**Background**

Aerial filming crews need an octocopter camera drone: one person flies it, a second aims the camera. The buyer is an operator that runs its own fleet and mends it between jobs, often in a field. It will take 200 a year. Its chargers serve 14.8 V lithium-polymer flight batteries.

**Goals**

- Carry a camera with lens of up to 2 kg on its 1/4-20 thread. The everyday camera weighs 0.6 kg. Bodies are up to 140 mm wide and 100 mm high.
- Fly for 10 minutes with 2 kg on one charge, with a fifth of the charge left.
- Turn the camera endlessly, bank it 35 degrees each way, and tilt it from straight down to 25 degrees up, at 120 degrees a second about each axis. Hold the picture steady against the craft's movement and vibration.
- Keep the landing gear out of a level picture 80 degrees wide, at every heading.
- Send the second operator a live picture.
- Land under control after one rotor fails.
- Let the pilot read the craft's heading from the ground, also at dusk.

**Constraints**

- No more than 1.6 m across the turning propellers.
- 6.5 kg ready to fly with the everyday camera, and no more than 950 W in a hover at that load.
- In a hard landing (2.5 g) one foot may take 70 N upward, alone or with 35 N of sideways drift.
- A broken arm, motor or leg is changed in the field with hand tools within 30 minutes.
- Outdoor use in dry weather, with dust from take-off and landing.

**Design reasoning**

**What the brief asks of the structure**

With a 2 kg camera I count on about 9.2 kg, or 90 N, including 0.3 kg of leads and 0.2 kg in hand. Each rotor then hovers at 90 / 8 = 11.3 N. The structure sees 24 N at a motor, 20 N on the camera plate (49 N in a 2.5 g landing), and 70 N at one foot with or without 35 N of drift.

**Rotors and frame**

1. *A flat ring of eight rotors.* Stacked pairs on four arms would halve the booms, but with the same propellers the lower one works in the upper one's wake, and the 950 W limit leaves nothing for that loss.

2. *14 x 4.7 inch propellers, motors 550 mm from the centre.* Neighbouring motors are 421 mm apart, so tips clear by 65 mm. The swept circle is 2 x (550 + 178) = 1,456 mm. With the same gap, 16 inch propellers would need about 1,640 mm, which is too wide.

3. *650 rpm/V motors behind 35 A controllers.* At that limit a rotor gives 0.5 N m and 23 N, so eight lift 184 N, twice the heaviest craft. A hover takes 0.24 N m and about 17.5 A, against 20 A continuous. Each controller has its own 40 A fuse and pulse line, so one failure stops one rotor.

4. *Tubes and split clamps.* A one-piece frame would be scrapped after one broken arm. Here each boom is a stock carbon tube, 25 x 23 x 500 mm, held by two clamps at each end. At the outer hub clamp, 24 N x 433 mm / 435 mm³ gives 24 MPa. The same clamp half serves the hub, motors, pan stage, legs and camera: 108 per craft.

5. *Plates in two materials.* Hub, motor and most gimbal plates are phenolic laminate, light and routed without tooling. The hub's two 2 mm plates stand 30 mm apart and work mostly in their own plane. The legs and the three servo plates need more stiffness, so they are 2.28 mm aluminium 5052.

**Keeping the legs out of the picture**

6. *The legs turn with the camera.* Legs on the airframe would cross the picture at each turn of pan, or need retracting drives. I hang three legs from the pan stage. With the picture level, the feet stay more than 60 degrees off the lens axis. The price is that landings pass through the pan bearings, and that the camera cannot pan while the craft stands.

7. *The pan bearings are sized by the landing.* 70 N at 325 mm and 35 N at 338 mm add up to about 35 N m when the drift pushes the foot outward. The 6804 bearings sit 23 mm apart, so each takes about 1.5 kN, against a static rating near 2.3 kN.

8. *Isolation with a catch.* Sixteen silicone O-rings in four isolators hang the gimbal from the hub. Measured from the unloaded rings, the airframe settles 3 mm onto rubber buffers on the ground, and washers catch the gimbal after 9 mm if the rings tear.

**Aiming 2 kg**

9. *Servo and belt on each axis.* Direct-drive motors would avoid the belts' play, but must produce all the torque themselves. A standard servo with a 16-tooth pinion drives 80 teeth on pan and roll and 64 on tilt.

| Axis | Needed against imbalance | Continuous / peak | No-load speed |
|---|---|---|---|
| Pan | 0.28 N m (4.2 kg, 20 mm off centre, 20 degrees of lean) | 1.8 / 5.4 N m | 150 deg/s |
| Roll | 0.28 N m (2.9 kg, 10 mm off) | 1.8 / 5.4 N m | 150 deg/s |
| Tilt | 0.24 N m (2.4 kg, 10 mm off) | 1.4 / 4.3 N m | 187 deg/s |

A stalled servo pulls 1.2 N m / 7.6 mm = 157 N; the 9 mm belt works to about 180 N. Two 4 mm dowels carry each large pulley's torque.

10. *Balance by sliding.* The roll beam slides 16 mm left and 4 mm right on its hub. The camera slides in a slot, and the cradle's lower corners slide on their uprights. Without this the servos would hold the camera's weight all the time.

11. *Roll frame as a box.* The two beam plates are closed by bonded webs, because the side arms carry the camera 151 mm ahead and twist the beam. At 2.5 g the front roll bearing, a 6801, takes about 71 N x 200 / 25 = 570 N, against a static rating near 900 N.

**Power, signals and leads**

12. *No wire crosses the pan joint.* A slip ring would be one more wearing part. The gimbal has its own 7.4 V pack, regulator and receiver. Whether the buyer's 14.8 V chargers also take that pack is to be asked. Power and signal leads across roll are tied near the roll axis and bow out for the full swing; those across tilt are tied on its axis. The video lead hangs free across both, with two loose turns as slack.

13. *Two 14.8 V, 9,000 mAh flight packs in parallel* feed the power board. The flight and navigation boards, 43 g, stand on four dampers of 0.8 N/mm and bounce at 43 Hz, so about a tenth of the blades' 140 Hz reaches the gyros.

14. *Heading.* Two orange booms mark the front; green, red and blue light strips mark right, left and rear.

**How each family is made at 200 a year**

- Clamp halves: 21,600 a year justify a mould. Glass-filled nylon, 1 degree of draft, both halves equal.
- Laminate plates: routed, with inside corners that a cutter can follow.
- Aluminium plates: laser-cut and anodised; only the leg plates are bent.
- Shafts and trunnions: turned from 7075 and anodised. Housings, spacers and caps: turned from 6061.
- Large pulleys: routed from acetal sheet.
- Isolator bars, servo rails, beam hub and arm eye: sawn, turned or milled from 6061.
- Power, flight and stabiliser boards: FR4.
- Arm roots, cradle corners, cases and brackets: sintered nylon, as their shapes would need several tools.
- Side arms, uprights and cross tubes: sawn phenolic tube.
- Bought: motors, propellers, controllers, carbon tubes, servos, belts, bearings, potentiometers, packs, radios and video link.

**Order of assembly and service**

1. Fix posts and pillars to the upper hub plate. Put the clamp bolts in first, as guide pins, drop the halves over them and close with the lower plate and its isolators.
2. Slide in the booms, then the motors on their mounts; fit lights, boards and deck.
3. Build the pan stage on its shaft, then gussets, drop tube, roll unit and beam.
4. Build the cradle between its arms and bolt these into the beam. Tighten the trunnions' pinch screws last, so that they find the line of the bearings.
5. Fit legs, modules and camera; join gimbal to airframe; strap on the packs; propellers last.

To change a boom, unplug its motor, free the light's lead where there is one, and slacken the clamps. Notches in the power board leave the inner bolts free; for all but the left and right booms the deck comes off first. A leg comes away with its clamps, the rear one once its video transmitter is unplugged.

**Check against the brief**

| Target | Verdict |
|---|---|
| 2 kg camera, 1/4-20 thread | Thread fits and thrust is twice the weight; the gimbal's strength and stiffness with 2 kg are to be tested |
| Body 140 x 100 mm | Met if the thread is within 9 mm of the body's middle: 158 mm between the trunnions' tie mounts, 120 mm under the top tube. A picture plug in the body's side must be an angled one |
| 10 minutes | Calculated 10.5: 18 Ah x 0.8 at 82 A, a margin that a 5% loss of capacity uses up. To be tested |
| 950 W in a hover | Not shown yet: 8 x 445 W x (9.3 N / 23 N)^1.5 is about 915 W at 7.6 kg, and about 935 W at the 7.7 kg of the next row. Packs of 10,400 mAh would add 0.2 kg to that and take about 970 W. The margin of 15 W rests on an estimated weight and rotor power, so a rotor's draw at 9.4 N is to be measured |
| 6.5 kg | Missed: about 7.3 kg, or 7.6 kg with leads, and an estimated 7.7 kg with the slip clutch and the height sensor named below. Aluminium legs and servo plates are part of the excess, which is then 1.2 kg: would the buyer accept 7.7 kg? |
| Camera angles | Pan endless, roll 40 degrees each way, tilt 90 down and 30 up by design, from a level craft. For its lean 5 degrees are spare in roll and upward tilt, and none downward: wider limits are to be worked out, and the tightest clearance tested |
| 120 deg/s | 150 or more without load; to be tested with 2 kg |
| Steady picture | To be tested |
| Legs out of picture | Met with the picture level: the feet lie more than 60 degrees off the lens axis, and the picture ends at 40 |
| Live picture | Converter and 5.8 GHz transmitter fitted; the operator's receiver and screen are separate, and range is to be tested |
| One rotor out | With heading held, the busiest of the seven rotors left carry about 16 N at about 25 A, above the continuous 20 A, so only for the time of a landing. To be tested |
| Heading | Colours and lights fitted; range to be tested |
| 1.6 m across | Met: 1,456 mm |
| Hard landing | Missed with drift: 35 N at 325 mm twists the pan joint with 11 N m, twice its drive's peak, so the servo must give way unharmed. For that the pan pulley needs a slip clutch, set below the drive's 5.4 N m peak, so that it slips before the servo is overloaded. To be worked out: the friction faces that replace the pulley's dowels and screws, and a spring that keeps the slip between 1.8 N m and that peak. The rest is to be tested |
| 30-minute repair | To be tested |
| Dry weather, dust | To be tested: the bearings are ordered with shields (suffix ZZ), which are the only seals |

Trade-offs, and what stays open:

- At 9.2 kg a 2.5 g landing puts 75 N on each foot, above the brief's 70 N. The legs' estimated margin against buckling with drift is only 1.6, and the carrier plate is highly stressed, so both go into the first drop test, once the carrier's stress at its windows has been worked out. A cracked carrier could drop the gimbal in flight, so it is 6 mm thick: 4 mm would save about 40 g but take (6/4)² = 2.25 times the bending stress.
- At full roll the right upright passes an estimated 3 mm under the pan stage; with the beam slid fully right, hardly any of that is left. The uprights stand 14 mm over their top corners and must be cut about 10 mm shorter there.
- Standing, the cradle touches the ground at about 14 degrees of roll to the right. Landing with the camera banked could tip the craft with its propellers turning. This danger is not cured: a height sensor on the pan stage must level the camera before touchdown; its link to the roll module is to be worked out, and its view of the ground through landing dust is to be tested.
- Roll and tilt have software limits and no hard stops. If a potentiometer fails, a servo could drive the camera into the frame, so both axes must get stops.
- Tilted up, a wide lens sees the propellers, whose tips lie about 32 degrees above it.

The model that follows has neither the slip clutch nor the height sensor, nor the shorter uprights and the stops. I hold back its release until all are in it and the buyer has accepted the weight.

design.py (build123d, millimetres) builds the pieces and their assembly, and ends with product, the parts list, where each made piece names the folder of its shop programs. Its other words: bodies: what moves as one, the first standing still; joins: how the copies of a body hold; joints: a tree, each at 0 in the pose drawn; couples: gears, screws, belts and cables; cables: drawn only; order: each copy with the way it comes from, and how far; show: about six seconds of the product at work; carries: the load of its use; yearly: how many are made in a year; spec: the ratings, loads, sizes and flows of such a product; drives: what moves each axis; tools: tool points with their payload; balances: it walks, flies, swims or balances. Part 1 of 4:

FILE: design.py
"""Octocopter camera drone with a three-axis gimbal that carries its legs. +x is right, +y is forward."""

import math

from build123d import *


# ---------------------------------------------------------------- sizes

LAMINATE = "phenolic laminate"
SHEET_ALLOY, SHEET = "aluminium 5052-H32", 2.28
PLATE, THICK_PLATE, CAMERA_PLATE = 2, 3, 5
TUBE_D, TUBE_WALL = 25, 1
M3, M3_CLEAR, M3_SINK = 3, 3.4, 6.8
BREAK = 0.4  # lead-in of turned ends

# Tube clamp: two equal halves, drawn shut by two bolts
CLAMP_HALF, CLAMP_GAP, CLAMP_W, CLAMP_WALL, CLAMP_WEB = 15, 0.25, 9, 2, 2.4
POST_Y, POST_D, DRAFT = 16.5, 7, 1
FACE, DRIVE_FACE = CLAMP_HALF + PLATE, CLAMP_HALF + SHEET  # from a tube's axis to the outside of its plates
EDGE = POST_Y + 5  # half the width of a plate over a clamp

# Airframe
BOOM_Z, BOOM_L, BOOM_ROOT = 438, 500, 72
BOOM_ANGLES = [45 * k for k in range(8)]
ORANGE_ANGLES = (45, 135)
LONG_STUD_ANGLES = (135, 315)
LIGHTS = {"Green light strip": 0, "Red light strip": 180, "Blue light strip": 270}
HUB_R, HUB_CLAMPS, HUB_EYE_R = 122, (77, 117), 43
GROMMET_BORE, GROMMET_L = 20, 6  # flush in both ends of each boom
SECTOR = 22.5  # from a boom to the middle between two booms
MOTOR_R, MOTOR_CLAMP = 550, 17.5
MOTOR_HOLES = [(19, 45), (19, 225), (25, 135), (25, 315)]  # pitch circle and angle: the usual 19 x 25 motor base
MOTOR_D, MOTOR_BASE, MOTOR_TOP, BELL_TOP = 42, 7, 31, 35
STATOR_D, STATOR_Z, STATOR_H, TEETH, MAGNETS = 35, 9, 17, 12, 14
ADAPTER_H, STUD_D, STUD, LONG_STUD, SPINNER_H = 4, 6, 23, 33, 11.5  # each stud stands over two threads through its locknut
PROP_R, PROP_PITCH, PROP_HUB_D, PROP_HUB_H, PROP_WASHER = 178, 119, 20, 7, 1.5  # 14 x 4.7 inch
BLADE = [(7, 15, 5.5), (22, 19, 4.2), (45, 29, 3), (75, 35, 2.4), (110, 33, 1.9), (145, 25, 1.4), (168, 16, 1), (PROP_R, 6, 0.6)]  # radius, chord, thickness
PROP_POSE = [125, 30, 92, 145, 160, 50, 88, 130]
STRIP_START, STRIP_L, STRIP_W, LEDS = 265, 250, 10, 15

# Boards, deck and packs
POWER_R, POWER_T, POWER_PILLAR_R, KEY_NOTCH_R, POST_PASS = 80, 2, 50, 4.5, 9
ESC_R, ESC_L, ESC_W, ESC_POST, ESC_SIGNAL = 44, 34, 21, (7, 6), 28
PLUG_W, PLUG_H, PLUG_L, PLUG_NOSE, PLUG_Z = 15, 5.5, 10, 6, 6.75  # three 3.5 mm bullets in one keyed shell
LEAD_PITCH, SOCKET_R, LIGHT_PORT_R, FLIGHT_PORT_R = 2.7, 66, 20, 64
POST_HOLE, SOCKET_HOLE = 3, 5.8  # plated holes for the controllers' posts and an XT90's pins
XT90, XT60, XT30 = (21, 10.3, 16, 10.9), (16, 8.2, 16, 7.2), (10.2, 5.2, 8, 5)  # length, width and height of a socket, and the pitch of its pins
FLIGHT_SIDE, FLIGHT_HOLES, BOARD_T, PILLAR, PILLAR_STUD, PILLAR_THREAD = 50, 45, 1.6, 12, 8, 7.5
# The flight and navigation boards, 43 g, stand on four dampers of 0.8 N/mm: they bounce at 43 Hz, and a tenth of the blades' 140 Hz reaches the gyro
PILLAR_FLATS, DAMPER_FOOT, DAMPER_RUBBER, DAMPER_HEAD, DAMPER_WAIST = 5.5, 3, 7, 8, 3
FLIGHT_Z = DAMPER_FOOT + DAMPER_RUBBER + DAMPER_HEAD
DECK_POST, DECK_POST_D, DECK_POST_XY = 62, 6.35, 44
DECK_HALF, DECK_FRONT, GPS_Y = 52, 112, 94
PACK_W, PACK_H, PACK_L, PACK_REAR = 49, 42, 165, -95
STRAP_W, STRAP_T, CROSS_STRAP_Y = 20, 1.2, -62
POWER_Z = FACE + PILLAR
DECK_Z = FACE + DECK_POST
DECK_TOP = DECK_Z + THICK_PLATE
PAD_W, PAD_T, PAD_Y = 15, 2, (CROSS_STRAP_Y, 58)  # rubber strips lift the packs off the deck and leave its screws free
PACK_Z = DECK_TOP + PAD_T

# Isolators: two bars linked by O-rings; their screws lie under the hub's windows, clear of the power board
ISOLATOR_ANGLES = [SECTOR + 90 * k for k in range(4)]
ISOLATOR_R, BAR, BAR_L, BAR_SCREW = 98, 6.35, 36, 13
RING_BORE, RING_CORD, RING_X, RING_SLOT, RING_SLOT_DEEP = 14, 3, [5.4 * (k - 1.5) for k in range(4)], 3.969, 2.8
ISOLATOR_H, CARRIER_T = RING_BORE + 2 * RING_CORD, 6
CARRIER_Z = BOOM_Z - FACE - ISOLATOR_H - CARRIER_T
# A post passes freely through each arm of the carrier. On the ground the airframe settles 3 mm on its buffer; if the rings tear, its washer catches the gimbal
CATCH_R, CATCH_L, CATCH_HOLE, CATCH_D, CATCH_WASHER, BUFFER_L = 70, 35, 11, 16, 1.5, 17
STANDOFF_D, STANDOFF_THREAD = 5, 9

# Belt drives, 3 mm GT profile, 9 wide: a servo's stall pulls 157 N, and the belt works to about 180
BELT_PITCH, PITCH_LINE, GROOVE_R, GROOVE_DEEP, BELT_W, BELT_BACK = 3, 0.38, 1.1, 1.15, 9, 1.3
PINION_TEETH, LARGE_TEETH, TILT_TEETH = 16, 80, 64
PULLEY_Z, PULLEY_W, PULLEY_WEB, PULLEY_RIM = 3.5, 9.5, 3, 3.5
LARGE_PILOT, LARGE_PCD, FLANGE_D, FLANGE_T, PILOT_PLAY = 23, 32, 40, 4.5, 0.05  # all three pulleys sit on the same pilot and flange
# Two dowels, tight in flange and web, carry each pulley's torque, with 14 MPa on the acetal at a stall; the screws only keep it on
DOWEL_D, DOWEL_L, DOWEL_DEEP, DOWEL_ANGLES, DOWEL_SEAT, DOWEL_EYE = 4, 8, 4, (155, 335), 3.98, 3.96
SEAT_Z = SHEET + PULLEY_Z + PULLEY_W  # from a shaft's shoulder to the flange that carries its pulley
PAN_SERVO, ROLL_SERVO, TILT_SERVO = (71.3, 0), (54.5, -46), (80.9, 32)  # each takes a belt 300 long
SERVO_L, SERVO_W, SERVO_NOSE, SERVO_LOW, SERVO_HIGH, SERVO_EAR = 40, 20, 10, 29, 7, 2.5
SERVO_HOLES_X, SERVO_HOLE_Y = (-14, 34), 5  # standard servo, holes 48 x 10
RAIL, RAIL_L, TENSION = 7.938, 18, 2.5  # 5/16 inch square bar

# Bearing units: bore, outside, width, outside of the inner ring
PAN_BEARING, ROLL_BEARING, TILT_BEARING = (20, 32, 7, 23.8), (12, 21, 5, 14.9), (10, 19, 5, 12.9)
PAN_HOUSING_D, PAN_SPIGOT, PAN_LIP, PAN_PCD, PAN_BOLTS = 49, 34.8, 28.5, 43, (0, 120, 240)
ROLL_HOUSING_D, ROLL_SPIGOT, ROLL_LIP, ROLL_PCD, ROLL_BOLTS = 38, 23.8, 18.5, 32, (45, 135, 225, 315)
HOUSING_L, SPIGOT_L, CAP_T, END_FLOAT = 2 * CLAMP_HALF, 1.8, 3, 0.2
HOUSING_FLANGE, HOUSING_WALL, HOUSING_SHOULDER, SPIGOT_PLAY, SPACER_PLAY, RELIEF = 3, 2, 3, 0.3, 0.5, 1
SEAT_FIT, JOURNAL_PLAY = 0.01, 0.01  # outer rings are a light press; inner rings slide on, so that an axis comes apart by its end screw
PAN_NECK, PAN_BORE, CARRIER_PILOT = 22, 17, 20
ROLL_SHOULDER, ROLL_FLANGE, ROLL_PILOT, ROLL_PULLEY_TURN, ROLL_BORE = 14.5, 4, 12, 45, 8
# The tilt drive has a pair of its own. Its housing's nose reaches into the pulley's dish, so that the belt pulls 2 mm from the inner bearing
TILT_SPIGOT, TILT_LIP, TILT_NOSE, TILT_SPAN, TILT_ROOM, TILT_PCD, TILT_BOLTS = 23.8, 16.5, 11, 11, 20, 34, (60, 180, 300)
TILT_COLLAR, TILT_WAIST, KEY_HOLE = 12.5, TILT_ROOM + 2 * HOUSING_WALL, 4
# A cap clamps the inner rings of roll and tilt; its stub turns the potentiometer through an Oldham coupling, which passes no side load
CAP_PILOT, ROLL_CAP_L, DRIVE_CAP_L, STUB_D, STUB_L = 1, 4, 2, 8, 5.5
COUPLING_D, COUPLING_L, COUPLING_HUB, COUPLING_GAP, SET_SCREW_L = 15, 16, 6, 1, 4
COUPLING_SCREWS = (STUB_L / 2, COUPLING_L - STUB_L / 2)
SENSOR_POSTS, SENSOR_POST_L = [(20, -POST_Y), (20, POST_Y)], 25  # the roll potentiometer stands behind its axis

# Pan stage and legs
STAGE_Z, LEG_ANGLES = 338, (30, 150, 270)
STAGE_CLAMPS, LEG_CLAMPS, LEG_TUBE_ROOT, LEG_TUBE_L = (48, 81), (194, 238), 43, 200
FOOT_R, FOOT_END = 325, 7
LEG_KNEE, LEG_LEAN, LEG_BEND_R = 26, 3, 3
LEG_BAND, LEG_STRUT, LEG_TOE = (192, 218), 5.5, 24
OUTER_STRUT = 7  # a landing presses the outer strut and pulls the inner one
LEG_BREAK = 0.3  # the craft is carried by its legs, so their outlines and windows are broken on both faces
# Behind the band a spacer ties a leg's two plates, so that the one that a drift pulls steadies the one that it presses
SPACER_X, SPACER_DOWN, SPACER_W, SPACER_SCREW = 280, 202, 9, 5
PAN_SHAFT_TOP = CARRIER_Z - STAGE_Z - CLAMP_HALF
DROP_Y, DROP_L, DROP_TOP = -133, 150, 25.5
GUSSET_CLAMPS, DROP_CLAMPS, ROLL_CLAMPS = (DROP_Y + 25, DROP_Y - 25), (30, 70), (31, 71)
GIMBAL_PACK, GIMBAL_PACK_AT = (90, 24, 34), (64, 45)
RECEIVER_SHIFT = (7, 3)  # outward and aft on its arm of the stage, clear of the right upright's sweep
LEDGE_T, LEDGE_LIP, LEDGE_SCREWS, PACK_PAD = 10, 10, [(-5, -7), (-5, 7)], 60  # the pack stands on a ledge and is strapped against a rubber strip

# Roll frame
ROLL_Z, ROLL_POSE = 136, 2
LEFT_ARM, RIGHT_ARM, ARM_L = -129, 162, 133
HUB_W, HUB_L, HUB_WALL, HUB_BOLT_Y, BEAM_SLIDE = 42, 40, 5, 14, (-4, 16)  # the beam slides 16 to the left, which balances a 2 kg camera
HUB_BOSS, HUB_THROAT, HUB_POCKET, HUB_WAIST, HUB_CORNER = 14, 17, 26, 31, 4.2
HUB_REAR = DROP_Y + CLAMP_HALF + SEAT_Z + ROLL_FLANGE
BEAM_Y, BEAM_END = HUB_REAR + HUB_L / 2, 10
ROOT_D, ROOT_SEAT, ROOT_FLOOR, ROOT_MOUTH, ROOT_TONGUE, ROOT_BOLTS = 29.4, -8, 2, 24, 36, (19, 31)
# Webs along both edges close the beam to a box: where each starts, its length, and the angle at which it leans in
LEFT_WEB, RIGHT_WEB = (-26, 66, 5.5), (38, 87, 4.5)
WEB_Y, WEB_TAB, WEB_ROOT, WEB_BOND = 16, 10, 1.1, 0.1
EYE_T, EYE_FLAT, EYE_REACH, EYE_SPIGOT, BOND = 7, 14, 26, 20, 0.4
EYE_BORE, EYE_BORE_DEEP = 19, 25
PIN_D, PIN_HOLE, ROOT_PIN, EYE_PIN = 2, 2.05, 25, 6  # a pin near each end of a side arm clocks it while it is bonded
TILT_Y, TILT_CLAMPS = BEAM_Y + ROOT_SEAT + ARM_L + EYE_REACH, (40, 72)
HEAD_R, HEAD_TAIL, HEAD_SCREW_PCD, HEAD_SCREWS = 29, 22, 49, (125, 235)
POT_D, POT_H, POT_SHAFT, POT_FLAT, POT_BUSH, POT_BUSH_L = 26, 9, 6, 2.5, 10, 8

# Cradle
# The uprights are set no higher than this, so that the right one passes under the pan stage; the lower corners slide on them to bring a camera to the tilt axis
CRADLE_X, UPRIGHT_X, UPRIGHT_D, UPRIGHT_L, UPRIGHT_FOOT = 24, 104, 12, 226, -107
CROSS_Z, SOCKET_FLOOR, SOCKET_END = (-65, 88), 9, 27
CROSS_END = UPRIGHT_X - SOCKET_FLOOR - 0.5  # short of the sockets' floors, so that the cradle's width is set as it is bonded
HEAD_D, LUG_D, LUG_W, LUG_START, LUG_END, PINCH, SLIT = 30, 20, 14, 7.5, 16, 11.5, 2.4
COLLAR_W = 17  # flats thin a trunnion's collar to 2.5, so that its screw can close it
DRIVE_REACH = CRADLE_X - UPRIGHT_X - LEFT_ARM - CLAMP_HALF - TILT_NOSE
IDLE_REACH = RIGHT_ARM - CRADLE_X - UPRIGHT_X - EYE_T / 2
TILT_SEAT_Z = SEAT_Z - TILT_NOSE
# Tilt is balanced by the slot for a nose-heavy camera, and by turning the plate's clamps on their tube, 1.1 mm a degree, for a light one
CAMERA_CLAMP, CAMERA_Y, CAMERA_SLOT, SHELF_Y, SHELF_X = 22, -22, (-53, -21), -58, 56
CAMERA_Z = CROSS_Z[0] + CLAMP_HALF + CAMERA_PLATE
# The converter hangs on a bracket behind the plate, 36 clear of the slot's end, so that a camera slides all the way back
CONVERTER, BRACKET_X, BRACKET_Y, BRACKET_W, BRACKET_T, BRACKET_DROP, BRACKET_SCREWS = (58, 16, 50), 51, -86, 44, 3, 16, [(-14, 7), (14, 7)]

# Stabiliser modules
MODULE_L, MODULE_W, MODULE_WALL, MODULE_SPLIT, MODULE_H = 48, 26, 1.5, 7, 16.5
MODULE_BOARD, MODULE_SCREW, MODULE_HEAD, MODULE_LAMP = (44, 22), 18.5, 10.5, (-12.4, 9)
MODULE_PORTS, MODULE_MOUTH = (-10.1, -2.1, 5.9, 15.9), (-14.6, 21.4)  # receiver, servo, potentiometer and set-up sockets, all in one opening of the cover

# Tie mounts take the pull of the leads on both sides of roll and tilt
MOUNT_SIDE, MOUNT_EYE, MOUNT_BORE, TIED_LEAD, GUSSET_MOUNT = 12, 4.8, 6, 2.4, 17

BASE = (Align.CENTER, Align.CENTER, Align.MIN)


# ---------------------------------------------------------------- sketch helpers


def turned(point, angle):
    """A point turned about the origin."""
    c, s = math.cos(math.radians(angle)), math.sin(math.radians(angle))
    return (point[0] * c - point[1] * s, point[0] * s + point[1] * c)


def circle_of(pcd, angles=(45, 135, 225, 315)):
    return [turned((pcd / 2, 0), a) for a in angles]


def square_of(x, y):
    return [(x, y), (-x, y), (-x, -y), (x, -y)]


def outline(corners, radius):
    """A polygon with round corners; a third number gives a corner a radius of its own."""
    if sum(a[0] * b[1] - b[0] * a[1] for a, b in zip(corners, corners[1:] + corners[:1])) < 0:
        corners = corners[::-1]
    with BuildSketch() as sketch:
        Polygon(*[c[:2] for c in corners], align=None)
        for x, y, *own in corners:
            if r := own[0] if own else radius:
                fillet(sketch.vertices().sort_by_distance((x, y, 0))[0], r)
    return sketch.sketch


def window(near, near_half, far, far_half, radius=4):
    return outline([(near, -near_half), (far, -far_half), (far, far_half), (near, near_half)], radius)


def section(*corners):
    """Half the section of a round piece, from (diameter, z); a third number chamfers that corner."""
    with BuildSketch(Plane.XZ) as sketch:
        Polygon(*[(c[0] / 2, c[1]) for c in corners], align=None)
        for d, z, *size in corners:
            if size:
                chamfer(sketch.vertices().sort_by_distance((d / 2, z, 0))[0], size[0])
    return sketch.sketch


def drill_point(d):
    return d / 2 / math.tan(math.radians(59))


def tapped(d, pitch, deep, drilled):
    """A blind tapped hole that runs down from z = 0."""
    core = d - pitch
    with BuildPart() as hole:
        revolve(section((0, 0), (d, 0), (d, -deep), (core, -deep), (core, -drilled), (0, -drilled - drill_point(core))), Axis.Z)
    return hole.part


def servo_slots(at):
    """Slots for a servo's output and its two rail screws, which tension the belt."""
    with BuildSketch() as sketch:
        with Locations(at):
            SlotCenterToCenter(TENSION, 14.5)
        with Locations(*[(at[0] + x, at[1]) for x in SERVO_HOLES_X]):
            SlotCenterToCenter(TENSION, M3_CLEAR)
    return sketch.sketch


def clamp_holes(stations, angle=0):
    return [turned((x, y), angle) for x in stations for y in (-POST_Y, POST_Y)]


def pulley_radius(teeth):
    return teeth * BELT_PITCH / math.tau - PITCH_LINE


def toothed(teeth):
    """The outline of a timing pulley."""
    r = pulley_radius(teeth)
    with BuildSketch() as sketch:
        Circle(r)
        with PolarLocations(r - GROOVE_DEEP + GROOVE_R + 1, teeth):
            SlotCenterToCenter(2, 2 * GROOVE_R, mode=Mode.SUBTRACT)
    return sketch.sketch


def spline():
    """The 25-tooth spline of a standard servo."""
    with BuildSketch() as sketch:
        Polygon(*[turned((3 if k % 2 else 2.7, 0), k * 7.2) for k in range(50)], align=None)
    return sketch.sketch


# ---------------------------------------------------------------- airframe


def clamp_pins():
    """The two bolt holes, drafted from the parting face."""
    with BuildPart() as pins:
        with Locations((0, POST_Y, CLAMP_GAP), (0, -POST_Y, CLAMP_GAP)):
            Cone(1.8, 1.6, CLAMP_HALF - CLAMP_GAP, align=BASE)
    return pins.part


def make_tube_clamp():
    """Half a clamp: the tube lies along x, the bolts along z."""
    height = CLAMP_HALF - CLAMP_GAP
    with BuildPart() as clamp:
        Cylinder(TUBE_D / 2 + CLAMP_WALL, CLAMP_W, rotation=(0, 90, 0))
        with BuildSketch(Plane.XY.offset(CLAMP_GAP)):
            Rectangle(CLAMP_W, 2 * POST_Y)
        extrude(amount=height, taper=DRAFT, mode=Mode.INTERSECT)
        with BuildSketch(Plane.XY.offset(CLAMP_GAP)):
            Rectangle(CLAMP_WEB, 2 * POST_Y)
            with GridLocations(0, 2 * POST_Y, 1, 2):
                Circle(POST_D / 2)
        extrude(amount=height, taper=DRAFT)
        Cylinder(TUBE_D / 2, 2 * CLAMP_W, rotation=(0, 90, 0), mode=Mode.SUBTRACT)
        add(clamp_pins(), mode=Mode.SUBTRACT)
    return clamp.part


def tube(length, d=TUBE_D):
    with BuildPart() as piece:
        with BuildSketch(Plane.YZ):
            Circle(d / 2)
            Circle(d / 2 - TUBE_WALL, mode=Mode.SUBTRACT)
        extrude(amount=length)
    return piece.part


def make_boom():
    return tube(BOOM_L)


def hub_sketch(open_sectors):
    """What both hub plates share: the rim, the clamp bolts, and windows at and between the booms."""
    with BuildSketch() as sketch:
        add(outline([turned((HUB_R, y), a) for a in BOOM_ANGLES for y in (-EDGE, EDGE)], 12))
        with PolarLocations(0, len(BOOM_ANGLES)):
            add(window(86, 9, 108, 11), mode=Mode.SUBTRACT)
        with Locations(*[Rot(0, 0, a) for a in open_sectors]):
            add(window(82, 9, 114, 21), mode=Mode.SUBTRACT)
        with Locations(*[p for a in BOOM_ANGLES for p in clamp_holes(HUB_CLAMPS, a)]):
            Circle(M3_CLEAR / 2, mode=Mode.SUBTRACT)
    return sketch.sketch


POWER_PILLARS = circle_of(2 * POWER_PILLAR_R, (0, 90, 180, 270))
ISOLATOR_HOLES = (ISOLATOR_R - BAR_SCREW, ISOLATOR_R + BAR_SCREW)


def make_upper_hub_plate():
    with BuildPart() as plate:
        with BuildSketch():
            add(hub_sketch([a + SECTOR for a in BOOM_ANGLES]))
            Circle(HUB_EYE_R, mode=Mode.SUBTRACT)  # way for the lights' leads
            with PolarLocations(0, len(BOOM_ANGLES), SECTOR):
                add(window(51, 10, 70, 13), mode=Mode.SUBTRACT)
        extrude(amount=PLATE)
        with Locations(*square_of(DECK_POST_XY, DECK_POST_XY), *POWER_PILLARS):
            Hole(M3_CLEAR / 2)
    return plate.part


def make_lower_hub_plate():
    with BuildPart() as plate:
        with BuildSketch():
            add(hub_sketch([a + 2 * SECTOR for a in ISOLATOR_ANGLES]))
            Circle(30, mode=Mode.SUBTRACT)
            with PolarLocations(0, len(BOOM_ANGLES)):
                add(window(38, 10, 69, 19), mode=Mode.SUBTRACT)  # lightening windows over the carrier
        extrude(amount=PLATE)
        with Locations(*[turned((r, 0), a) for a in ISOLATOR_ANGLES for r in (CATCH_R, *ISOLATOR_HOLES)]):
            Hole(M3_CLEAR / 2)
    return plate.part


def make_motor_plate():
    with BuildPart() as plate:
        with BuildSketch():
            RectangleRounded(2 * (MOTOR_CLAMP + CLAMP_W / 2), 2 * EDGE - 1, 4.5)
            Circle(5, mode=Mode.SUBTRACT)  # room for the motor's circlip
        extrude(amount=PLATE)
        with Locations(*clamp_holes((-MOTOR_CLAMP, MOTOR_CLAMP)), *[turned((d / 2, 0), a) for d, a in MOTOR_HOLES]):
            Hole(M3_CLEAR / 2)
    return plate.part


def make_battery_deck():
    notch = STRAP_W / 2 + 1
    side = [(DECK_HALF, PACK_REAR), (DECK_HALF, CROSS_STRAP_Y - notch - 6), (PACK_W, CROSS_STRAP_Y - notch), (PACK_W, CROSS_STRAP_Y + notch), (DECK_HALF, CROSS_STRAP_Y + notch + 6)]
    side += [(DECK_HALF, PACK_REAR + PACK_L), (20, DECK_FRONT)]
    with BuildPart() as deck:
        with BuildSketch():
            add(outline(side + [(-x, y) for x, y in side[::-1]], 5))
            with GridLocations(16, 42, 5, 2):
                SlotOverall(36, 12, rotation=90, mode=Mode.SUBTRACT)
            with Locations((16, PACK_REAR + 14)), GridLocations(16, 0, 3, 1):
                SlotOverall(16, 12, rotation=90, mode=Mode.SUBTRACT)
            for side in (1, -1):  # lightening windows beside the mast
                add(outline([(side * x, y) for x, y in ((20, 69), (45, 69), (20, DECK_FRONT - 10))], 3), mode=Mode.SUBTRACT)
            with Locations((0, PACK_REAR + PACK_L + 2)):
                SlotCenterToCenter(STRAP_W + 1, 4, mode=Mode.SUBTRACT)
        extrude(amount=THICK_PLATE)
        with Locations(*[(x, y, THICK_PLATE) for x, y in square_of(DECK_POST_XY, DECK_POST_XY)]):
            CounterSinkHole(M3_CLEAR / 2, M3_SINK / 2, counter_sink_angle=90)
        with Locations((0, GPS_Y)):
            Hole(M3_CLEAR / 2)
    return deck.part


POST_THREAD = (3, 0.5, 10, 12)


def make_deck_post():
    with BuildPart() as post:
        revolve(section((0, 0), (DECK_POST_D, 0, BREAK), (DECK_POST_D, DECK_POST, BREAK), (0, DECK_POST)), Axis.Z)
        with Locations(Pos(0, 0, DECK_POST), Rot(180, 0, 0)):
            add(tapped(*POST_THREAD), mode=Mode.SUBTRACT)
    return post.part


def make_power_board():
    """The deck's posts pass through it without touching; notches in its rim let a key reach the inner clamp bolts."""
    with BuildPart() as board:
        with BuildSketch():
            Circle(POWER_R)
            with Locations(*[p for a in BOOM_ANGLES for p in clamp_holes(HUB_CLAMPS[:1], a)]):
                Circle(KEY_NOTCH_R, mode=Mode.SUBTRACT)
        extrude(amount=POWER_T)
        with Locations(*square_of(DECK_POST_XY, DECK_POST_XY)):
            Hole(POST_PASS / 2)
        with Locations(*POWER_PILLARS, *square_of(FLIGHT_HOLES / 2, FLIGHT_HOLES / 2)):
            Hole(1.6)
        with PolarLocations(ESC_R + ESC_POST[0], len(BOOM_ANGLES), SECTOR), GridLocations(0, 2 * ESC_POST[1], 1, 2):
            Hole(POST_HOLE / 2)
        with PolarLocations(SOCKET_R, 2), GridLocations(XT90[3], 0, 2, 1):
            Hole(SOCKET_HOLE / 2)
    return board.part


def make_flight_board():
    with BuildPart() as board:
        with BuildSketch():
            RectangleRounded(FLIGHT_SIDE + 3, FLIGHT_SIDE + 3, 4)
        extrude(amount=BOARD_T)
        with Locations(*square_of(FLIGHT_HOLES / 2, FLIGHT_HOLES / 2)):
            Hole(1.6)
    return board.part


def make_isolator_bar():
    """The grooved face, z = BAR, lies on a plate and traps the O-rings. Each groove is round and follows its ring's curve, so that no edge bears on the rubber."""
    centre, floor = BAR - ISOLATOR_H / 2, BAR - RING_SLOT_DEEP
    with BuildPart() as bar:
        Box(BAR_L, BAR, BAR, align=BASE)
        with BuildSketch(Plane.XZ):
            with Locations(*[(x, floor + BAR / 2) for x in RING_X]):
                SlotOverall(BAR, RING_SLOT, rotation=90)
        revolve(axis=Axis((0, 0, centre), (1, 0, 0)), mode=Mode.SUBTRACT)
        with GridLocations(2 * BAR_SCREW, 0, 2, 1):
            Hole(M3 / 2)
    return bar.part


def make_carrier_plate():
    tip = ISOLATOR_R + BAR_L / 2 + 2
    with BuildPart() as plate:
        with BuildSketch():
            add(outline([(*turned(p, 90 * k), r) for k in range(4) for p, r in (((tip, -8), 6), ((tip, 8), 6), ((26, 26), 18))], 0))
            Circle(CARRIER_PILOT / 2, mode=Mode.SUBTRACT)
            with PolarLocations(0, 4):
                add(window(36, 10, 57, 7), mode=Mode.SUBTRACT)
        extrude(amount=CARRIER_T)
        with PolarLocations(CATCH_R, 4):
            Hole(CATCH_HOLE / 2)
        with Locations(*circle_of(LARGE_PCD), *[turned((r, 0), 90 * k) for k in range(4) for r in ISOLATOR_HOLES]):
            Hole(M3_CLEAR / 2)
    return plate.part


# ---------------------------------------------------------------- bearing units and drives

FLANGE_THREAD = (3, 0.5, 10, 12)
PAN_THREAD, ROLL_THREAD, TILT_THREAD = (6, 1, 12, 15), (3, 0.5, 10, 12), (4, 0.7, 8, 10.5)
PAN_BORE_FLOOR, ROLL_BORE_FLOOR = -6, 3
ROLL_PULLEY_SCREWS = [ROLL_PULLEY_TURN + 45 + 90 * k for k in range(4)]


def dowel_seats(turn=0):
    """The dowels' places in a flange; its pulley lies on it face down, turned by that angle."""
    return circle_of(LARGE_PCD, [turn - a for a in DOWEL_ANGLES])


def make_pan_shaft():
    """The shoulder at z = 0 stands on the upper bearing; the pulley is screwed under the lower flange, the carrier on the upper one."""
    journal, end, top = PAN_BEARING[0] - JOURNAL_PLAY, END_FLOAT - HOUSING_L, PAN_SHAFT_TOP
    pilot, spigot = LARGE_PILOT - PILOT_PLAY, CARRIER_PILOT - PILOT_PLAY
    with BuildPart() as shaft:
        revolve(section((0, end), (journal, end, BREAK), (journal, 0), (pilot, 0, 0.2), (pilot, SEAT_Z), (FLANGE_D, SEAT_Z, BREAK), (FLANGE_D, SEAT_Z + FLANGE_T),
                        (PAN_NECK, SEAT_Z + FLANGE_T), (PAN_NECK, top - FLANGE_T), (FLANGE_D, top - FLANGE_T), (FLANGE_D, top, BREAK), (spigot, top), (spigot, top + 2.5, BREAK),
                        (PAN_BORE, top + 2.5), (PAN_BORE, PAN_BORE_FLOOR), (0, PAN_BORE_FLOOR - drill_point(PAN_BORE))), Axis.Z)
        with Locations(Pos(0, 0, end) * Rot(180, 0, 0)):
            add(tapped(*PAN_THREAD), mode=Mode.SUBTRACT)
        with Locations(*circle_of(LARGE_PCD)):
            Hole(M3 / 2)
        with Locations(*[(x, y, SEAT_Z) for x, y in dowel_seats()]):
            Cylinder(DOWEL_SEAT / 2, FLANGE_T, align=BASE, mode=Mode.SUBTRACT)
    return shaft.part


def make_roll_shaft():
    """Sunk screws draw the flange metal to metal on the beam hub; the pulley has threads of its own between them."""
    journal, end, face = ROLL_BEARING[0] - JOURNAL_PLAY, END_FLOAT + CAP_PILOT - HOUSING_L, SEAT_Z + ROLL_FLANGE
    pilot, spigot, web = LARGE_PILOT - PILOT_PLAY, ROLL_PILOT - PILOT_PLAY, SEAT_Z - PULLEY_WEB
    with BuildPart() as shaft:
        revolve(section((0, end), (journal, end, BREAK), (journal, 0), (ROLL_SHOULDER, 0, 0.2), (ROLL_SHOULDER, web), (pilot, web, BREAK), (pilot, SEAT_Z),
                        (FLANGE_D, SEAT_Z, BREAK), (FLANGE_D, face, BREAK), (spigot, face), (spigot, face + 4, BREAK),
                        (ROLL_BORE, face + 4), (ROLL_BORE, ROLL_BORE_FLOOR), (0, ROLL_BORE_FLOOR - drill_point(ROLL_BORE))), Axis.Z)
        with Locations(Pos(0, 0, end) * Rot(180, 0, 0)):
            add(tapped(*ROLL_THREAD), mode=Mode.SUBTRACT)
        with Locations(*[Pos(x, y, SEAT_Z) * Rot(180, 0, 0) for x, y in circle_of(LARGE_PCD)]):
            CounterSinkHole(M3_CLEAR / 2, M3_SINK / 2, counter_sink_angle=90)
        with Locations(*circle_of(LARGE_PCD, ROLL_PULLEY_SCREWS)):
            Hole(M3 / 2)
        with Locations(*dowel_seats(ROLL_PULLEY_TURN)):
            Hole(DOWEL_SEAT / 2)
    return shaft.part


def housing(bearing, outside, spigot, lip, spacer, bolts):
    """A bearing is pressed in from each end, against a solid shoulder; the bore between them keeps the spacer in line for the shaft."""
    seat, waist, guide = bearing[1] - SEAT_FIT, bearing[1] + 2 * HOUSING_WALL, spacer + SPACER_PLAY
    upper, lower, neck = -bearing[2], bearing[2] - HOUSING_L, guide + 2 * HOUSING_WALL
    with BuildPart() as piece:
        revolve(section((seat, -HOUSING_L, BREAK), (outside, -HOUSING_L, BREAK), (outside, HOUSING_FLANGE - HOUSING_L), (waist, HOUSING_FLANGE - HOUSING_L),
                        (waist, lower + HOUSING_SHOULDER), (neck, lower + HOUSING_SHOULDER), (neck, upper - HOUSING_SHOULDER), (waist, upper - HOUSING_SHOULDER), (waist, -HOUSING_FLANGE),
                        (outside, -HOUSING_FLANGE), (outside, 0, BREAK), (spigot - SPIGOT_PLAY, 0), (spigot - SPIGOT_PLAY, SPIGOT_L, BREAK), (seat, SPIGOT_L, BREAK),
                        (seat, upper), (lip, upper), (lip, upper - RELIEF), (guide, upper - RELIEF), (guide, lower + RELIEF, BREAK), (lip, lower + RELIEF), (lip, lower), (seat, lower)), Axis.Z)
        with Locations(*bolts):
            Hole(M3_CLEAR / 2)
    return piece.part


def make_pan_housing():
    return housing(PAN_BEARING, PAN_HOUSING_D, PAN_SPIGOT, PAN_LIP, LARGE_PILOT, circle_of(PAN_PCD, PAN_BOLTS))


def make_roll_housing():
    return housing(ROLL_BEARING, ROLL_HOUSING_D, ROLL_SPIGOT, ROLL_LIP, ROLL_SHOULDER, circle_of(ROLL_PCD, ROLL_BOLTS))


TILT_UPPER, TILT_LOWER = TILT_NOSE - TILT_BEARING[2], TILT_NOSE - TILT_SPAN  # the housing's two shoulders
TILT_COUPLING_Z = TILT_LOWER - TILT_BEARING[2] - DRIVE_CAP_L


def make_tilt_housing():
    """Is screwed between the two tilt plates; z = 0 lies on the servo plate. The room behind its bearings takes the coupling, whose set screws a key reaches through two holes."""
    seat, nose, guide, mouth = TILT_BEARING[1] - SEAT_FIT, TILT_SPIGOT - SPIGOT_PLAY, TILT_COLLAR + SPACER_PLAY, TILT_LOWER - TILT_BEARING[2] - 0.5
    with BuildPart() as piece:
        revolve(section((TILT_ROOM, -HOUSING_L, BREAK), (FLANGE_D, -HOUSING_L, BREAK), (FLANGE_D, FLANGE_T - HOUSING_L), (TILT_WAIST, FLANGE_T - HOUSING_L), (TILT_WAIST, -FLANGE_T),
                        (FLANGE_D, -FLANGE_T), (FLANGE_D, 0, BREAK), (nose, 0), (nose, TILT_NOSE + 0.5, BREAK), (seat, TILT_NOSE + 0.5, BREAK), (seat, TILT_UPPER), (TILT_LIP, TILT_UPPER),
                        (TILT_LIP, TILT_UPPER - RELIEF), (guide, TILT_UPPER - RELIEF), (guide, TILT_LOWER + RELIEF, BREAK), (TILT_LIP, TILT_LOWER + RELIEF), (TILT_LIP, TILT_LOWER), (seat, TILT_LOWER),
                        (seat, mouth), (TILT_ROOM, mouth - RELIEF)), Axis.Z)
        with Locations(*circle_of(TILT_PCD, TILT_BOLTS)):
            Hole(M3 / 2)
        with Locations(*[Location((0, 0, TILT_COUPLING_Z - z), (90, 0, 0)) for z in COUPLING_SCREWS]):
            Cylinder(KEY_HOLE / 2, TILT_WAIST, align=BASE, mode=Mode.SUBTRACT)
    return piece.part


def ring(bore, outside, length):
    with BuildPart() as piece:
        revolve(section((bore, 0), (outside, 0), (outside, length, 0.2), (bore, length, 0.2)), Axis.Z)
    return piece.part


def make_pan_spacer():
    return ring(PAN_BEARING[0] + 0.2, LARGE_PILOT, HOUSING_L - 2 * PAN_BEARING[2])


def make_roll_spacer():
    return ring(ROLL_BEARING[0] + 0.2, ROLL_SHOULDER, HOUSING_L - 2 * ROLL_BEARING[2])


def make_tilt_spacer():
    return ring(TILT_BEARING[0] + 0.2, TILT_COLLAR, TILT_UPPER - TILT_LOWER)


def make_pan_cap():
    return ring(6.6, LARGE_PILOT, CAP_T)


def sensor_cap(bearing, collar, length):
    """Centred in the inner ring that it clamps; its end screw is sunk in the stub that takes the coupling."""
    pilot, stub = bearing[0] - PILOT_PLAY, STUB_D - PILOT_PLAY
    with BuildPart() as cap:
        revolve(section((0, -CAP_PILOT), (pilot, -CAP_PILOT, 0.2), (pilot, 0), (collar, 0), (collar, length, 0.2), (stub, length), (stub, length + STUB_L, 0.2), (0, length + STUB_L)), Axis.Z)
        with Locations((0, 0, length + STUB_L)):
            CounterSinkHole(M3_CLEAR / 2, M3_SINK / 2, counter_sink_angle=90)
    return cap.part


def make_roll_cap():
    return sensor_cap(ROLL_BEARING, ROLL_SHOULDER, ROLL_CAP_L)


def make_drive_cap():
    return sensor_cap(TILT_BEARING, TILT_COLLAR, DRIVE_CAP_L)


def make_tilt_cap():
    return ring(4.5, TILT_COLLAR, CAP_T)


def pulley(teeth, eye_d=0):
    """The web, z = 0, lies on the shaft's flange; the screw heads sink in the dish."""
    dish = pulley_radius(teeth) - PULLEY_RIM
    with BuildPart() as wheel:
        extrude(toothed(teeth), PULLEY_W)
        with Locations((0, 0, PULLEY_WEB)):
            Cylinder(dish, PULLEY_W, align=BASE, mode=Mode.SUBTRACT)
        Hole(LARGE_PILOT / 2)
        with Locations(*circle_of(LARGE_PCD)):
            Hole(M3_CLEAR / 2)
        with Locations(*circle_of(LARGE_PCD, DOWEL_ANGLES)):
            Hole(DOWEL_EYE / 2)
        if eye_d:
            with PolarLocations(dish - eye_d / 2 - 2, 8, SECTOR):
                Hole(eye_d / 2)
    return wheel.part


def make_large_pulley():
    return pulley(LARGE_TEETH, 11)


def make_tilt_pulley():
    return pulley(TILT_TEETH)


def make_servo_rail():
    with BuildPart() as rail:
        Box(RAIL, RAIL_L, RAIL, align=BASE)
        with GridLocations(0, SERVO_HOLE_Y, 1, 3):
            Hole(M3 / 2)
    return rail.part


# ---------------------------------------------------------------- pan stage and legs; +x of the stage plates points forward

STAGE_ARMS = [a - 90 for a in LEG_ANGLES]


def stage_sketch(centre, nose):
    tip, corners = STAGE_CLAMPS[1] + 5.5, []
    for a in (60, 180, 300):
        corners += [turned((tip, -EDGE), a), turned((tip, EDGE), a), turned((STAGE_CLAMPS[0] - 6, EDGE + 2), a)]
        corners += nose if a == 300 else []
        corners += [turned((STAGE_CLAMPS[0] - 6, -EDGE - 2), a + 120)]
    with BuildSketch() as sketch:
        add(outline(corners, 5))
        Circle(centre / 2, mode=Mode.SUBTRACT)
        with Locations(*circle_of(PAN_PCD, PAN_BOLTS), *[p for a in STAGE_ARMS for p in clamp_holes(STAGE_CLAMPS, a)]):
            Circle(M3_CLEAR / 2, mode=Mode.SUBTRACT)
    return sketch.sketch


def make_upper_stage_plate():
    reach = PAN_SERVO[0] + SERVO_HOLES_X[1] + 8
    with BuildPart() as plate:
        with BuildSketch():
            add(stage_sketch(PAN_SPIGOT, [(reach, -13), (reach, 13)]))
            add(servo_slots(PAN_SERVO), mode=Mode.SUBTRACT)
            with Locations(*[Rot(0, 0, a) for a in STAGE_ARMS]):
                add(window(28, 11, 75, 11), mode=Mode.SUBTRACT)  # lightening windows
        extrude(amount=SHEET)
    return plate.part


def make_lower_stage_plate():
    with BuildPart() as plate:
        extrude(stage_sketch(PAN_LIP, []), PLATE)
    return plate.part


def make_leg_tube():
    return tube(LEG_TUBE_L)


BEND_K = 0.43
LEG_BEND = (LEG_BEND_R + BEND_K * SHEET) * math.radians(LEG_LEAN)  # length of each bend
LEG_SLOPE = (CLAMP_HALF - LEG_BEND * math.radians(LEG_LEAN)) / math.sin(math.radians(LEG_LEAN))  # straight between them


def spacer_screw(side):
    """Where the spacer's screw passes through the middle of that side's plate; its z is square to the plate."""
    down = SPACER_DOWN - side * SPACER_SCREW
    return Pos(SPACER_X, -down, side * (half_gap(down) + SHEET / 2)) * Rot(side * LEG_LEAN + (0 if side > 0 else 180), 0, 0)


def half_gap(down):
    """Half the room between a leg's plates, that far under the leg tube."""
    return CLAMP_HALF - (down - LEG_KNEE - LEG_BEND / 2) * math.tan(math.radians(LEG_LEAN))


def leg_sketch(side, stretch=1.0):
    """A leg's truss: x from the pan axis, y up from the leg tube. The flat blank is the same, stretched below the knee."""
    inner, outer, drop = LEG_CLAMPS[0] - 5, LEG_CLAMPS[1] + 5, STAGE_Z - FOOT_END
    flat = lambda down: -down if down < LEG_KNEE else -LEG_KNEE - (down - LEG_KNEE) * stretch
    share = lambda down: (down - POST_Y) / (drop - POST_Y)
    rear = lambda down, inset=0: (inner + (FOOT_R - FOOT_END - 0.6 - inner) * share(down) + inset, flat(down))
    front = lambda down, inset=0: (outer + (FOOT_R + FOOT_END + 0.3 - outer) * share(down) - inset, flat(down))
    with BuildSketch() as sketch:
        add(outline([(inner, EDGE), (*rear(POST_Y), 12), rear(drop + FOOT_END), front(drop + FOOT_END), (*front(POST_Y), 12), (outer, EDGE)], 5))
        add(outline([(x + sum(LEG_CLAMPS) / 2, y) for x, y in square_of(16, 12)], 4), mode=Mode.SUBTRACT)
        add(outline([rear(EDGE + 2, LEG_STRUT), rear(LEG_BAND[0], LEG_STRUT), front(LEG_BAND[0], OUTER_STRUT), front(EDGE + 2, OUTER_STRUT)], 5), mode=Mode.SUBTRACT)
        add(outline([rear(LEG_BAND[1], LEG_STRUT + 2), (*rear(drop - LEG_TOE, LEG_STRUT + 1), 1.4), (*front(drop - LEG_TOE, LEG_STRUT + 1), 1.4), front(LEG_BAND[1], LEG_STRUT + 2)], 5), mode=Mode.SUBTRACT)
        with Locations(*clamp_holes(LEG_CLAMPS), (FOOT_R, flat(drop)), (SPACER_X, flat(SPACER_DOWN - side * SPACER_SCREW))):
            Circle(M3_CLEAR / 2, mode=Mode.SUBTRACT)
    return sketch.sketch


def leg_plate(side):
    """The plate on the +z (1) or -z (-1) side of its leg tube; both lean in and meet at the foot."""
    knee = LEG_BEND_R * math.tan(math.radians(LEG_LEAN / 2))
    bends = (-LEG_KNEE - knee, -LEG_KNEE - knee - CLAMP_HALF / math.tan(math.radians(LEG_LEAN)))
    skin = lambda z, radii: [(EDGE + 1, side * (CLAMP_HALF + z), 0), (bends[0], side * (CLAMP_HALF + z), radii[0]), (bends[1], side * z, radii[1]), (-STAGE_Z - 1, side * z, 0)]
    with BuildPart() as plate:
        with BuildSketch(Plane.YZ):
            add(outline(skin(0, (LEG_BEND_R, LEG_BEND_R + SHEET)) + skin(SHEET, (LEG_BEND_R + SHEET, LEG_BEND_R))[::-1], 0))
        extrude(amount=FOOT_R + 20)
        extrude(leg_sketch(side), CLAMP_HALF + SHEET + 1, both=True, mode=Mode.INTERSECT)
        cuts = plate.faces().filter_by(lambda face: abs(face.normal_at().Z) < 0.5)
        rims = (plate.faces() - cuts).edges()
        chamfer([edge for edge in cuts.edges() if edge in rims and not edge.is_closed], LEG_BREAK)
    return plate.part


def make_left_leg_plate():
    return leg_plate(-1)


def make_right_leg_plate():
    return leg_plate(1)


def make_leg_spacer():
    """A wedge that fills the room between a leg's plates; a screw goes in from each side."""
    reach = SPACER_SCREW + SPACER_W / 2
    with BuildPart() as spacer:
        with BuildSketch(Plane.YZ):
            Polygon(*[(y, side * half_gap(SPACER_DOWN - y)) for y, side in ((reach, 1), (-reach, 1), (-reach, -1), (reach, -1))], align=None)
        extrude(amount=SPACER_W, both=True)
        with BuildSketch():
            SlotCenterToCenter(2 * SPACER_SCREW, SPACER_W, rotation=90)
        extrude(amount=CLAMP_HALF, both=True, mode=Mode.INTERSECT)
        with Locations(*[Pos(-SPACER_X, SPACER_DOWN) * spacer_screw(side) for side in (1, -1)]):
            Hole(1.15)
    return spacer.part


def make_gusset():
    """x forward from the pan axis, y up from the leg tube."""
    front, rear, low = GUSSET_CLAMPS[0] + 5.5, GUSSET_CLAMPS[1] - 5.5, -DROP_CLAMPS[1] - 5.5
    with BuildPart() as plate:
        with BuildSketch():
            add(outline([(front, EDGE), (rear, EDGE), (rear, -EDGE), (DROP_Y - EDGE, low), (DROP_Y + EDGE, low), (front, -EDGE)], 5))
            with Locations((sum(GUSSET_CLAMPS) / 2, 0)):
                RectangleRounded(34, 22, 5, mode=Mode.SUBTRACT)
            with Locations((DROP_Y, -sum(DROP_CLAMPS) / 2)):
                RectangleRounded(18, 26, 5, mode=Mode.SUBTRACT)
        extrude(amount=PLATE)
        with Locations(*clamp_holes(GUSSET_CLAMPS), *[(DROP_Y + x, -z) for z, x in clamp_holes(DROP_CLAMPS)]):
            Hole(M3_CLEAR / 2)
    return plate.part


def make_drop_tube():
    return tube(DROP_L)


def make_front_roll_plate():
    """x up from the roll axis, y to the right: one wing carries the roll servo, the other the gimbal's pack."""
    servo_x, servo_y = ROLL_SERVO
    pack_x, pack_y = GIMBAL_PACK_AT
    top, pack_foot, pack_top, pack_edge = ROLL_CLAMPS[1] + 5.5, pack_x - GIMBAL_PACK[0] / 2, pack_x + PACK_PAD / 2, pack_y + GIMBAL_PACK[1] / 2
    with BuildPart() as plate:
        with BuildSketch():
            add(outline([(-19, -EDGE, 16), (servo_x - 22, -EDGE), (servo_x - 22, servo_y - 12), (servo_x + 42, servo_y - 12), (servo_x + 42, servo_y + 12), (top, -EDGE), (top, EDGE),
                         (pack_top, pack_y - 10), (pack_top, pack_edge), (pack_foot - LEDGE_T, pack_edge), (pack_foot - LEDGE_T, EDGE), (-19, EDGE, 16)], 5))
            Circle(ROLL_SPIGOT / 2, mode=Mode.SUBTRACT)
            add(servo_slots(ROLL_SERVO), mode=Mode.SUBTRACT)
            with Locations((sum(ROLL_CLAMPS) / 2, 0)):
                RectangleRounded(26, 22, 5, mode=Mode.SUBTRACT)
            with Locations((pack_x, pack_y - GIMBAL_PACK[1] / 2 - 2)):
                SlotCenterToCenter(STRAP_W + 1, 4, mode=Mode.SUBTRACT)
        extrude(amount=SHEET)
        with Locations(*clamp_holes(ROLL_CLAMPS), *circle_of(ROLL_PCD, ROLL_BOLTS), *[(pack_foot + x, pack_y + y) for x, y in LEDGE_SCREWS]):
            Hole(M3_CLEAR / 2)
    return plate.part


def make_rear_roll_plate():
    top = ROLL_CLAMPS[1] + 5.5
    with BuildPart() as plate:
        with BuildSketch():
            add(outline([(-19, -EDGE, 16), (top, -EDGE), (top, EDGE), (-19, EDGE, 16)], 5))
            Circle(ROLL_LIP / 2, mode=Mode.SUBTRACT)
            with Locations((sum(ROLL_CLAMPS) / 2, 0)):
                RectangleRounded(26, 22, 5, mode=Mode.SUBTRACT)
        extrude(amount=PLATE)
        with Locations(*clamp_holes(ROLL_CLAMPS), *circle_of(ROLL_PCD, ROLL_BOLTS), *SENSOR_POSTS):
            Hole(M3_CLEAR / 2)
    return plate.part

def make_roll_sensor_plate():
    """Carries the roll potentiometer on two standoffs."""
    top = SENSOR_POSTS[0][0] + 5
    with BuildPart() as plate:
        with BuildSketch():
            add(outline([(-POT_D / 2, -11, 10), (top - 10, -EDGE), (top, -EDGE), (top, EDGE), (top - 10, EDGE), (-POT_D / 2, 11, 10)], 4))
            Circle(POT_BUSH / 2 + 0.4, mode=Mode.SUBTRACT)
        extrude(amount=PLATE)
        with Locations(*SENSOR_POSTS):
            Hole(M3_CLEAR / 2)
    return plate.part


def make_pack_ledge():
    """z = 0 lies on the front roll plate."""
    reach = PAD_T + GIMBAL_PACK[2] + BOND
    with BuildPart() as ledge:
        with BuildSketch(Plane.XZ):
            add(outline([(0, 0, 0), (0, reach, 0), (LEDGE_LIP, reach, 0), (LEDGE_LIP, reach + 2, 1), (-2.5, reach + 2, 2), (-3, 20), (-LEDGE_T, 10), (-LEDGE_T, 0, 0)], 4))
        extrude(amount=GIMBAL_PACK[1] / 2, both=True)
        with Locations(*[Pos(x, y) * Rot(180, 0, 0) for x, y in LEDGE_SCREWS]):
            Hole(1.15, 9)
    return ledge.part


# ---------------------------------------------------------------- roll frame


def make_beam_hub():
    """Lies between the beam's plates."""
    with BuildPart() as hub:
        with BuildSketch():
            RectangleRounded(HUB_W, HUB_L, 2)
            with Locations((0, HUB_BOSS)):
                RectangleRounded(HUB_POCKET, HUB_L, HUB_CORNER, mode=Mode.SUBTRACT)
            with Locations((0, HUB_WALL)):
                RectangleRounded(HUB_THROAT, HUB_L, HUB_CORNER, mode=Mode.SUBTRACT)
            with GridLocations(HUB_WAIST + HUB_W, 0, 2, 1):
                RectangleRounded(HUB_W, 2 * HUB_BOLT_Y - 9, HUB_CORNER, mode=Mode.SUBTRACT)
        extrude(amount=CLAMP_HALF, both=True)
        with Locations(*square_of(POST_Y, HUB_BOLT_Y)):
            Hole(M3_CLEAR / 2)
        with Locations(Plane.XZ.offset(HUB_L / 2)):
            Hole(ROLL_PILOT / 2)
            with Locations(*circle_of(LARGE_PCD)):
                add(tapped(*FLANGE_THREAD), mode=Mode.SUBTRACT)
    return hub.part


def web_tabs(length):
    return [WEB_TAB, length / 2, length - WEB_TAB]


def web_spots(start, length, lean):
    """Where the front and the rear web of one side of the beam start, with x along each."""
    return [Pos(start, side * WEB_Y) * Rot(0, 0, -side * lean if start > 0 else 180 + side * lean) for side in (1, -1)]


def beam_web(length):
    """Is tabbed and bonded into both beam plates."""
    half, edge = CLAMP_HALF - WEB_BOND, []
    for x in web_tabs(length):
        edge += [(x - WEB_TAB / 2, half, WEB_ROOT), (x - WEB_TAB / 2, FACE, 0), (x + WEB_TAB / 2, FACE, 0), (x + WEB_TAB / 2, half, WEB_ROOT)]
    edge = [(0, half, 0), *edge, (length, half, 0)]
    with BuildPart() as web:
        extrude(outline(edge + [(x, -y, r) for x, y, r in edge[::-1]], 0), PLATE)
    return web.part


def make_left_beam_web():
    return beam_web(LEFT_WEB[1])


def make_right_beam_web():
    return beam_web(RIGHT_WEB[1])


ROOT_HOLES = [(arm + inboard * x, 0) for arm, inboard in ((LEFT_ARM, 1), (RIGHT_ARM, -1)) for x in ROOT_BOLTS]


def make_beam_plate():
    """Widest at the roll axis; it slides on the hub's bolts to balance the roll."""
    rear = [(LEFT_ARM - 2, -BEAM_END), (-30, -HUB_L / 2), (45, -HUB_L / 2), (RIGHT_ARM + 2, -BEAM_END)]
    with BuildPart() as plate:
        with BuildSketch():
            add(outline(rear + [(x, -y) for x, y in rear[::-1]], 5))
            with Locations(*[(x + sum(BEAM_SLIDE) / 2, y) for x, y in square_of(POST_Y, HUB_BOLT_Y)]):
                SlotCenterToCenter(BEAM_SLIDE[1] - BEAM_SLIDE[0], M3_CLEAR, mode=Mode.SUBTRACT)
            with Locations(*[spot * Pos(x, 0) for web in (LEFT_WEB, RIGHT_WEB) for spot in web_spots(*web) for x in web_tabs(web[1])]):
                SlotCenterToCenter(WEB_TAB + 2 * WEB_ROOT, PLATE + BOND, mode=Mode.SUBTRACT)
        extrude(amount=PLATE)
        with Locations(*ROOT_HOLES):
            Hole(M3_CLEAR / 2)
    return plate.part


def make_arm_root():
    """The side arm is bonded in its socket along +y and stands on its floor; the tongue, along +x, closes the end of the beam's box."""
    rear = ROOT_SEAT - ROOT_FLOOR
    with BuildPart() as root:
        with BuildSketch(Plane.XZ.offset(-rear)):
            Circle(ROOT_D / 2)
        extrude(amount=rear - ROOT_MOUTH)
        chamfer(root.edges().filter_by(GeomType.CIRCLE), 0.6)
        with Locations((3, 0)):
            Box(ROOT_TONGUE - 3, 2 * BEAM_END - 2, 2 * CLAMP_HALF, align=(Align.MIN, Align.CENTER, Align.CENTER))
        with Locations(Location((0, ROOT_MOUTH, 0), (-90, 0, 0))):
            CounterSinkHole((TUBE_D + BOND) / 2, (TUBE_D + BOND) / 2 + 0.5, ROOT_MOUTH - ROOT_SEAT, 90)
        with Locations((sum(ROOT_BOLTS) / 2, 0)), GridLocations(0, 2 * BEAM_END - 2, 1, 2):
            Box(ROOT_BOLTS[1] - ROOT_BOLTS[0] + 5, 10, 2 * CLAMP_HALF - 8, mode=Mode.SUBTRACT)
        with Locations(*[(x, 0) for x in ROOT_BOLTS]):
            Hole(M3_CLEAR / 2)
        with Locations((0, ROOT_SEAT + ROOT_PIN)):
            Hole((PIN_D + BOND) / 2)
    return root.part


ARM_PINS = (ROOT_PIN, ARM_L - EYE_PIN)


def make_side_arm():
    with BuildPart() as arm:
        add(tube(ARM_L))
        with Locations(*[(x, 0) for x in ARM_PINS]):
            Hole(PIN_HOLE / 2)
    return arm.part


PLUG_D = TUBE_D - 2 * TUBE_WALL - BOND


def eye_section():
    end, floor = -EYE_REACH - EYE_SPIGOT, -EYE_REACH - EYE_SPIGOT + EYE_BORE_DEEP
    with BuildSketch(Plane.XZ) as sketch:
        with BuildLine():
            Polyline((TUBE_D / 2, 0), (TUBE_D / 2, -EYE_REACH), (PLUG_D / 2, -EYE_REACH), (PLUG_D / 2, end + BREAK), (PLUG_D / 2 - BREAK, end), (EYE_BORE / 2, end), (EYE_BORE / 2, floor),
                     (0, floor + drill_point(EYE_BORE)), (0, TUBE_D / 2))
            CenterArc((0, 0), TUBE_D / 2, 0, 90)
        make_face()
    return sketch.sketch


def make_arm_eye():
    """The right arm lies along -z; the idle bearing goes in from +x against a lip."""
    with BuildPart() as eye:
        revolve(eye_section(), Axis.Z)
        with Locations(*[(side * (EYE_T + TUBE_D) / 2, 0, -EYE_FLAT) for side in (-1, 1)]):
            Box(TUBE_D, 2 * TUBE_D, 2 * TUBE_D, align=BASE, mode=Mode.SUBTRACT)
        with Locations(Plane.YZ.offset(EYE_T / 2)):
            CounterBoreHole(TILT_LIP / 2, (TILT_BEARING[1] - SEAT_FIT) / 2, TILT_BEARING[2])
        with Locations(Location((0, 0, -EYE_REACH - EYE_PIN), (90, 0, 0))):
            Hole(PIN_HOLE / 2)
    return eye.part


HEAD_NOSE = [(HEAD_TAIL + 2, HEAD_R), (-HEAD_R, HEAD_R, HEAD_R - 1), (-HEAD_R, -HEAD_R, HEAD_R - 1), (HEAD_TAIL + 2, -HEAD_R), (HEAD_TAIL + 12, -EDGE), (TILT_CLAMPS[1] + 6, -EDGE)]


def make_tilt_servo_plate():
    """x back from the tilt axis, y down."""
    servo_x, servo_y = TILT_SERVO
    with BuildPart() as plate:
        with BuildSketch():
            add(outline([(servo_x + 42, servo_y - 11), (servo_x + 42, servo_y + 12), (servo_x - 24, servo_y + 12), *HEAD_NOSE, (TILT_CLAMPS[1] + 16, 10)], 5))
            Circle(TILT_SPIGOT / 2, mode=Mode.SUBTRACT)
            add(servo_slots(TILT_SERVO), mode=Mode.SUBTRACT)
            with Locations((sum(TILT_CLAMPS) / 2, 0)):
                RectangleRounded(19, 22, 5, mode=Mode.SUBTRACT)
        extrude(amount=SHEET)
        with Locations(*clamp_holes(TILT_CLAMPS), *circle_of(TILT_PCD, TILT_BOLTS)):
            Hole(M3_CLEAR / 2)
    return plate.part


def make_sensor_plate():
    with BuildPart() as plate:
        with BuildSketch():
            add(outline([(TILT_CLAMPS[1] + 6, EDGE), (HEAD_TAIL + 12, EDGE), *HEAD_NOSE], 5))
            Circle(POT_BUSH / 2 + 0.4, mode=Mode.SUBTRACT)  # the potentiometer finds the axis before its nut is tightened
            with Locations((sum(TILT_CLAMPS) / 2, 0)):
                RectangleRounded(19, 22, 5, mode=Mode.SUBTRACT)
        extrude(amount=PLATE)
        with Locations(*clamp_holes(TILT_CLAMPS), *circle_of(TILT_PCD, TILT_BOLTS), *circle_of(HEAD_SCREW_PCD, HEAD_SCREWS)):
            Hole(M3_CLEAR / 2)
    return plate.part


def make_tilt_head_cover():
    """Closes the room between the two tilt plates; z = 0 lies on the sensor plate."""
    with BuildPart() as cover:
        with BuildSketch():
            for r, mode in ((HEAD_R, Mode.ADD), (HEAD_R - MODULE_WALL, Mode.SUBTRACT)):
                Circle(r, mode=mode)
                Rectangle(HEAD_TAIL, 2 * r, align=(Align.MIN, Align.CENTER), mode=mode)
            with Locations((HEAD_TAIL, 0)):
                Rectangle(HEAD_R, 2 * HEAD_R, align=(Align.MIN, Align.CENTER), mode=Mode.SUBTRACT)
        extrude(amount=2 * CLAMP_HALF - 0.4)
        with Locations(*circle_of(HEAD_SCREW_PCD, HEAD_SCREWS)):
            Cylinder(4, 10, align=BASE)
            Hole(1.15)
    return cover.part


# ---------------------------------------------------------------- cradle

DRIVE_END, IDLE_END = END_FLOAT + CAP_PILOT - TILT_SPAN - TILT_BEARING[2], END_FLOAT - TILT_BEARING[2]
TILT_SHOULDER, TILT_PILOT, DRIVE_WAIST = TILT_COLLAR - PILOT_PLAY, LARGE_PILOT - PILOT_PLAY, 20
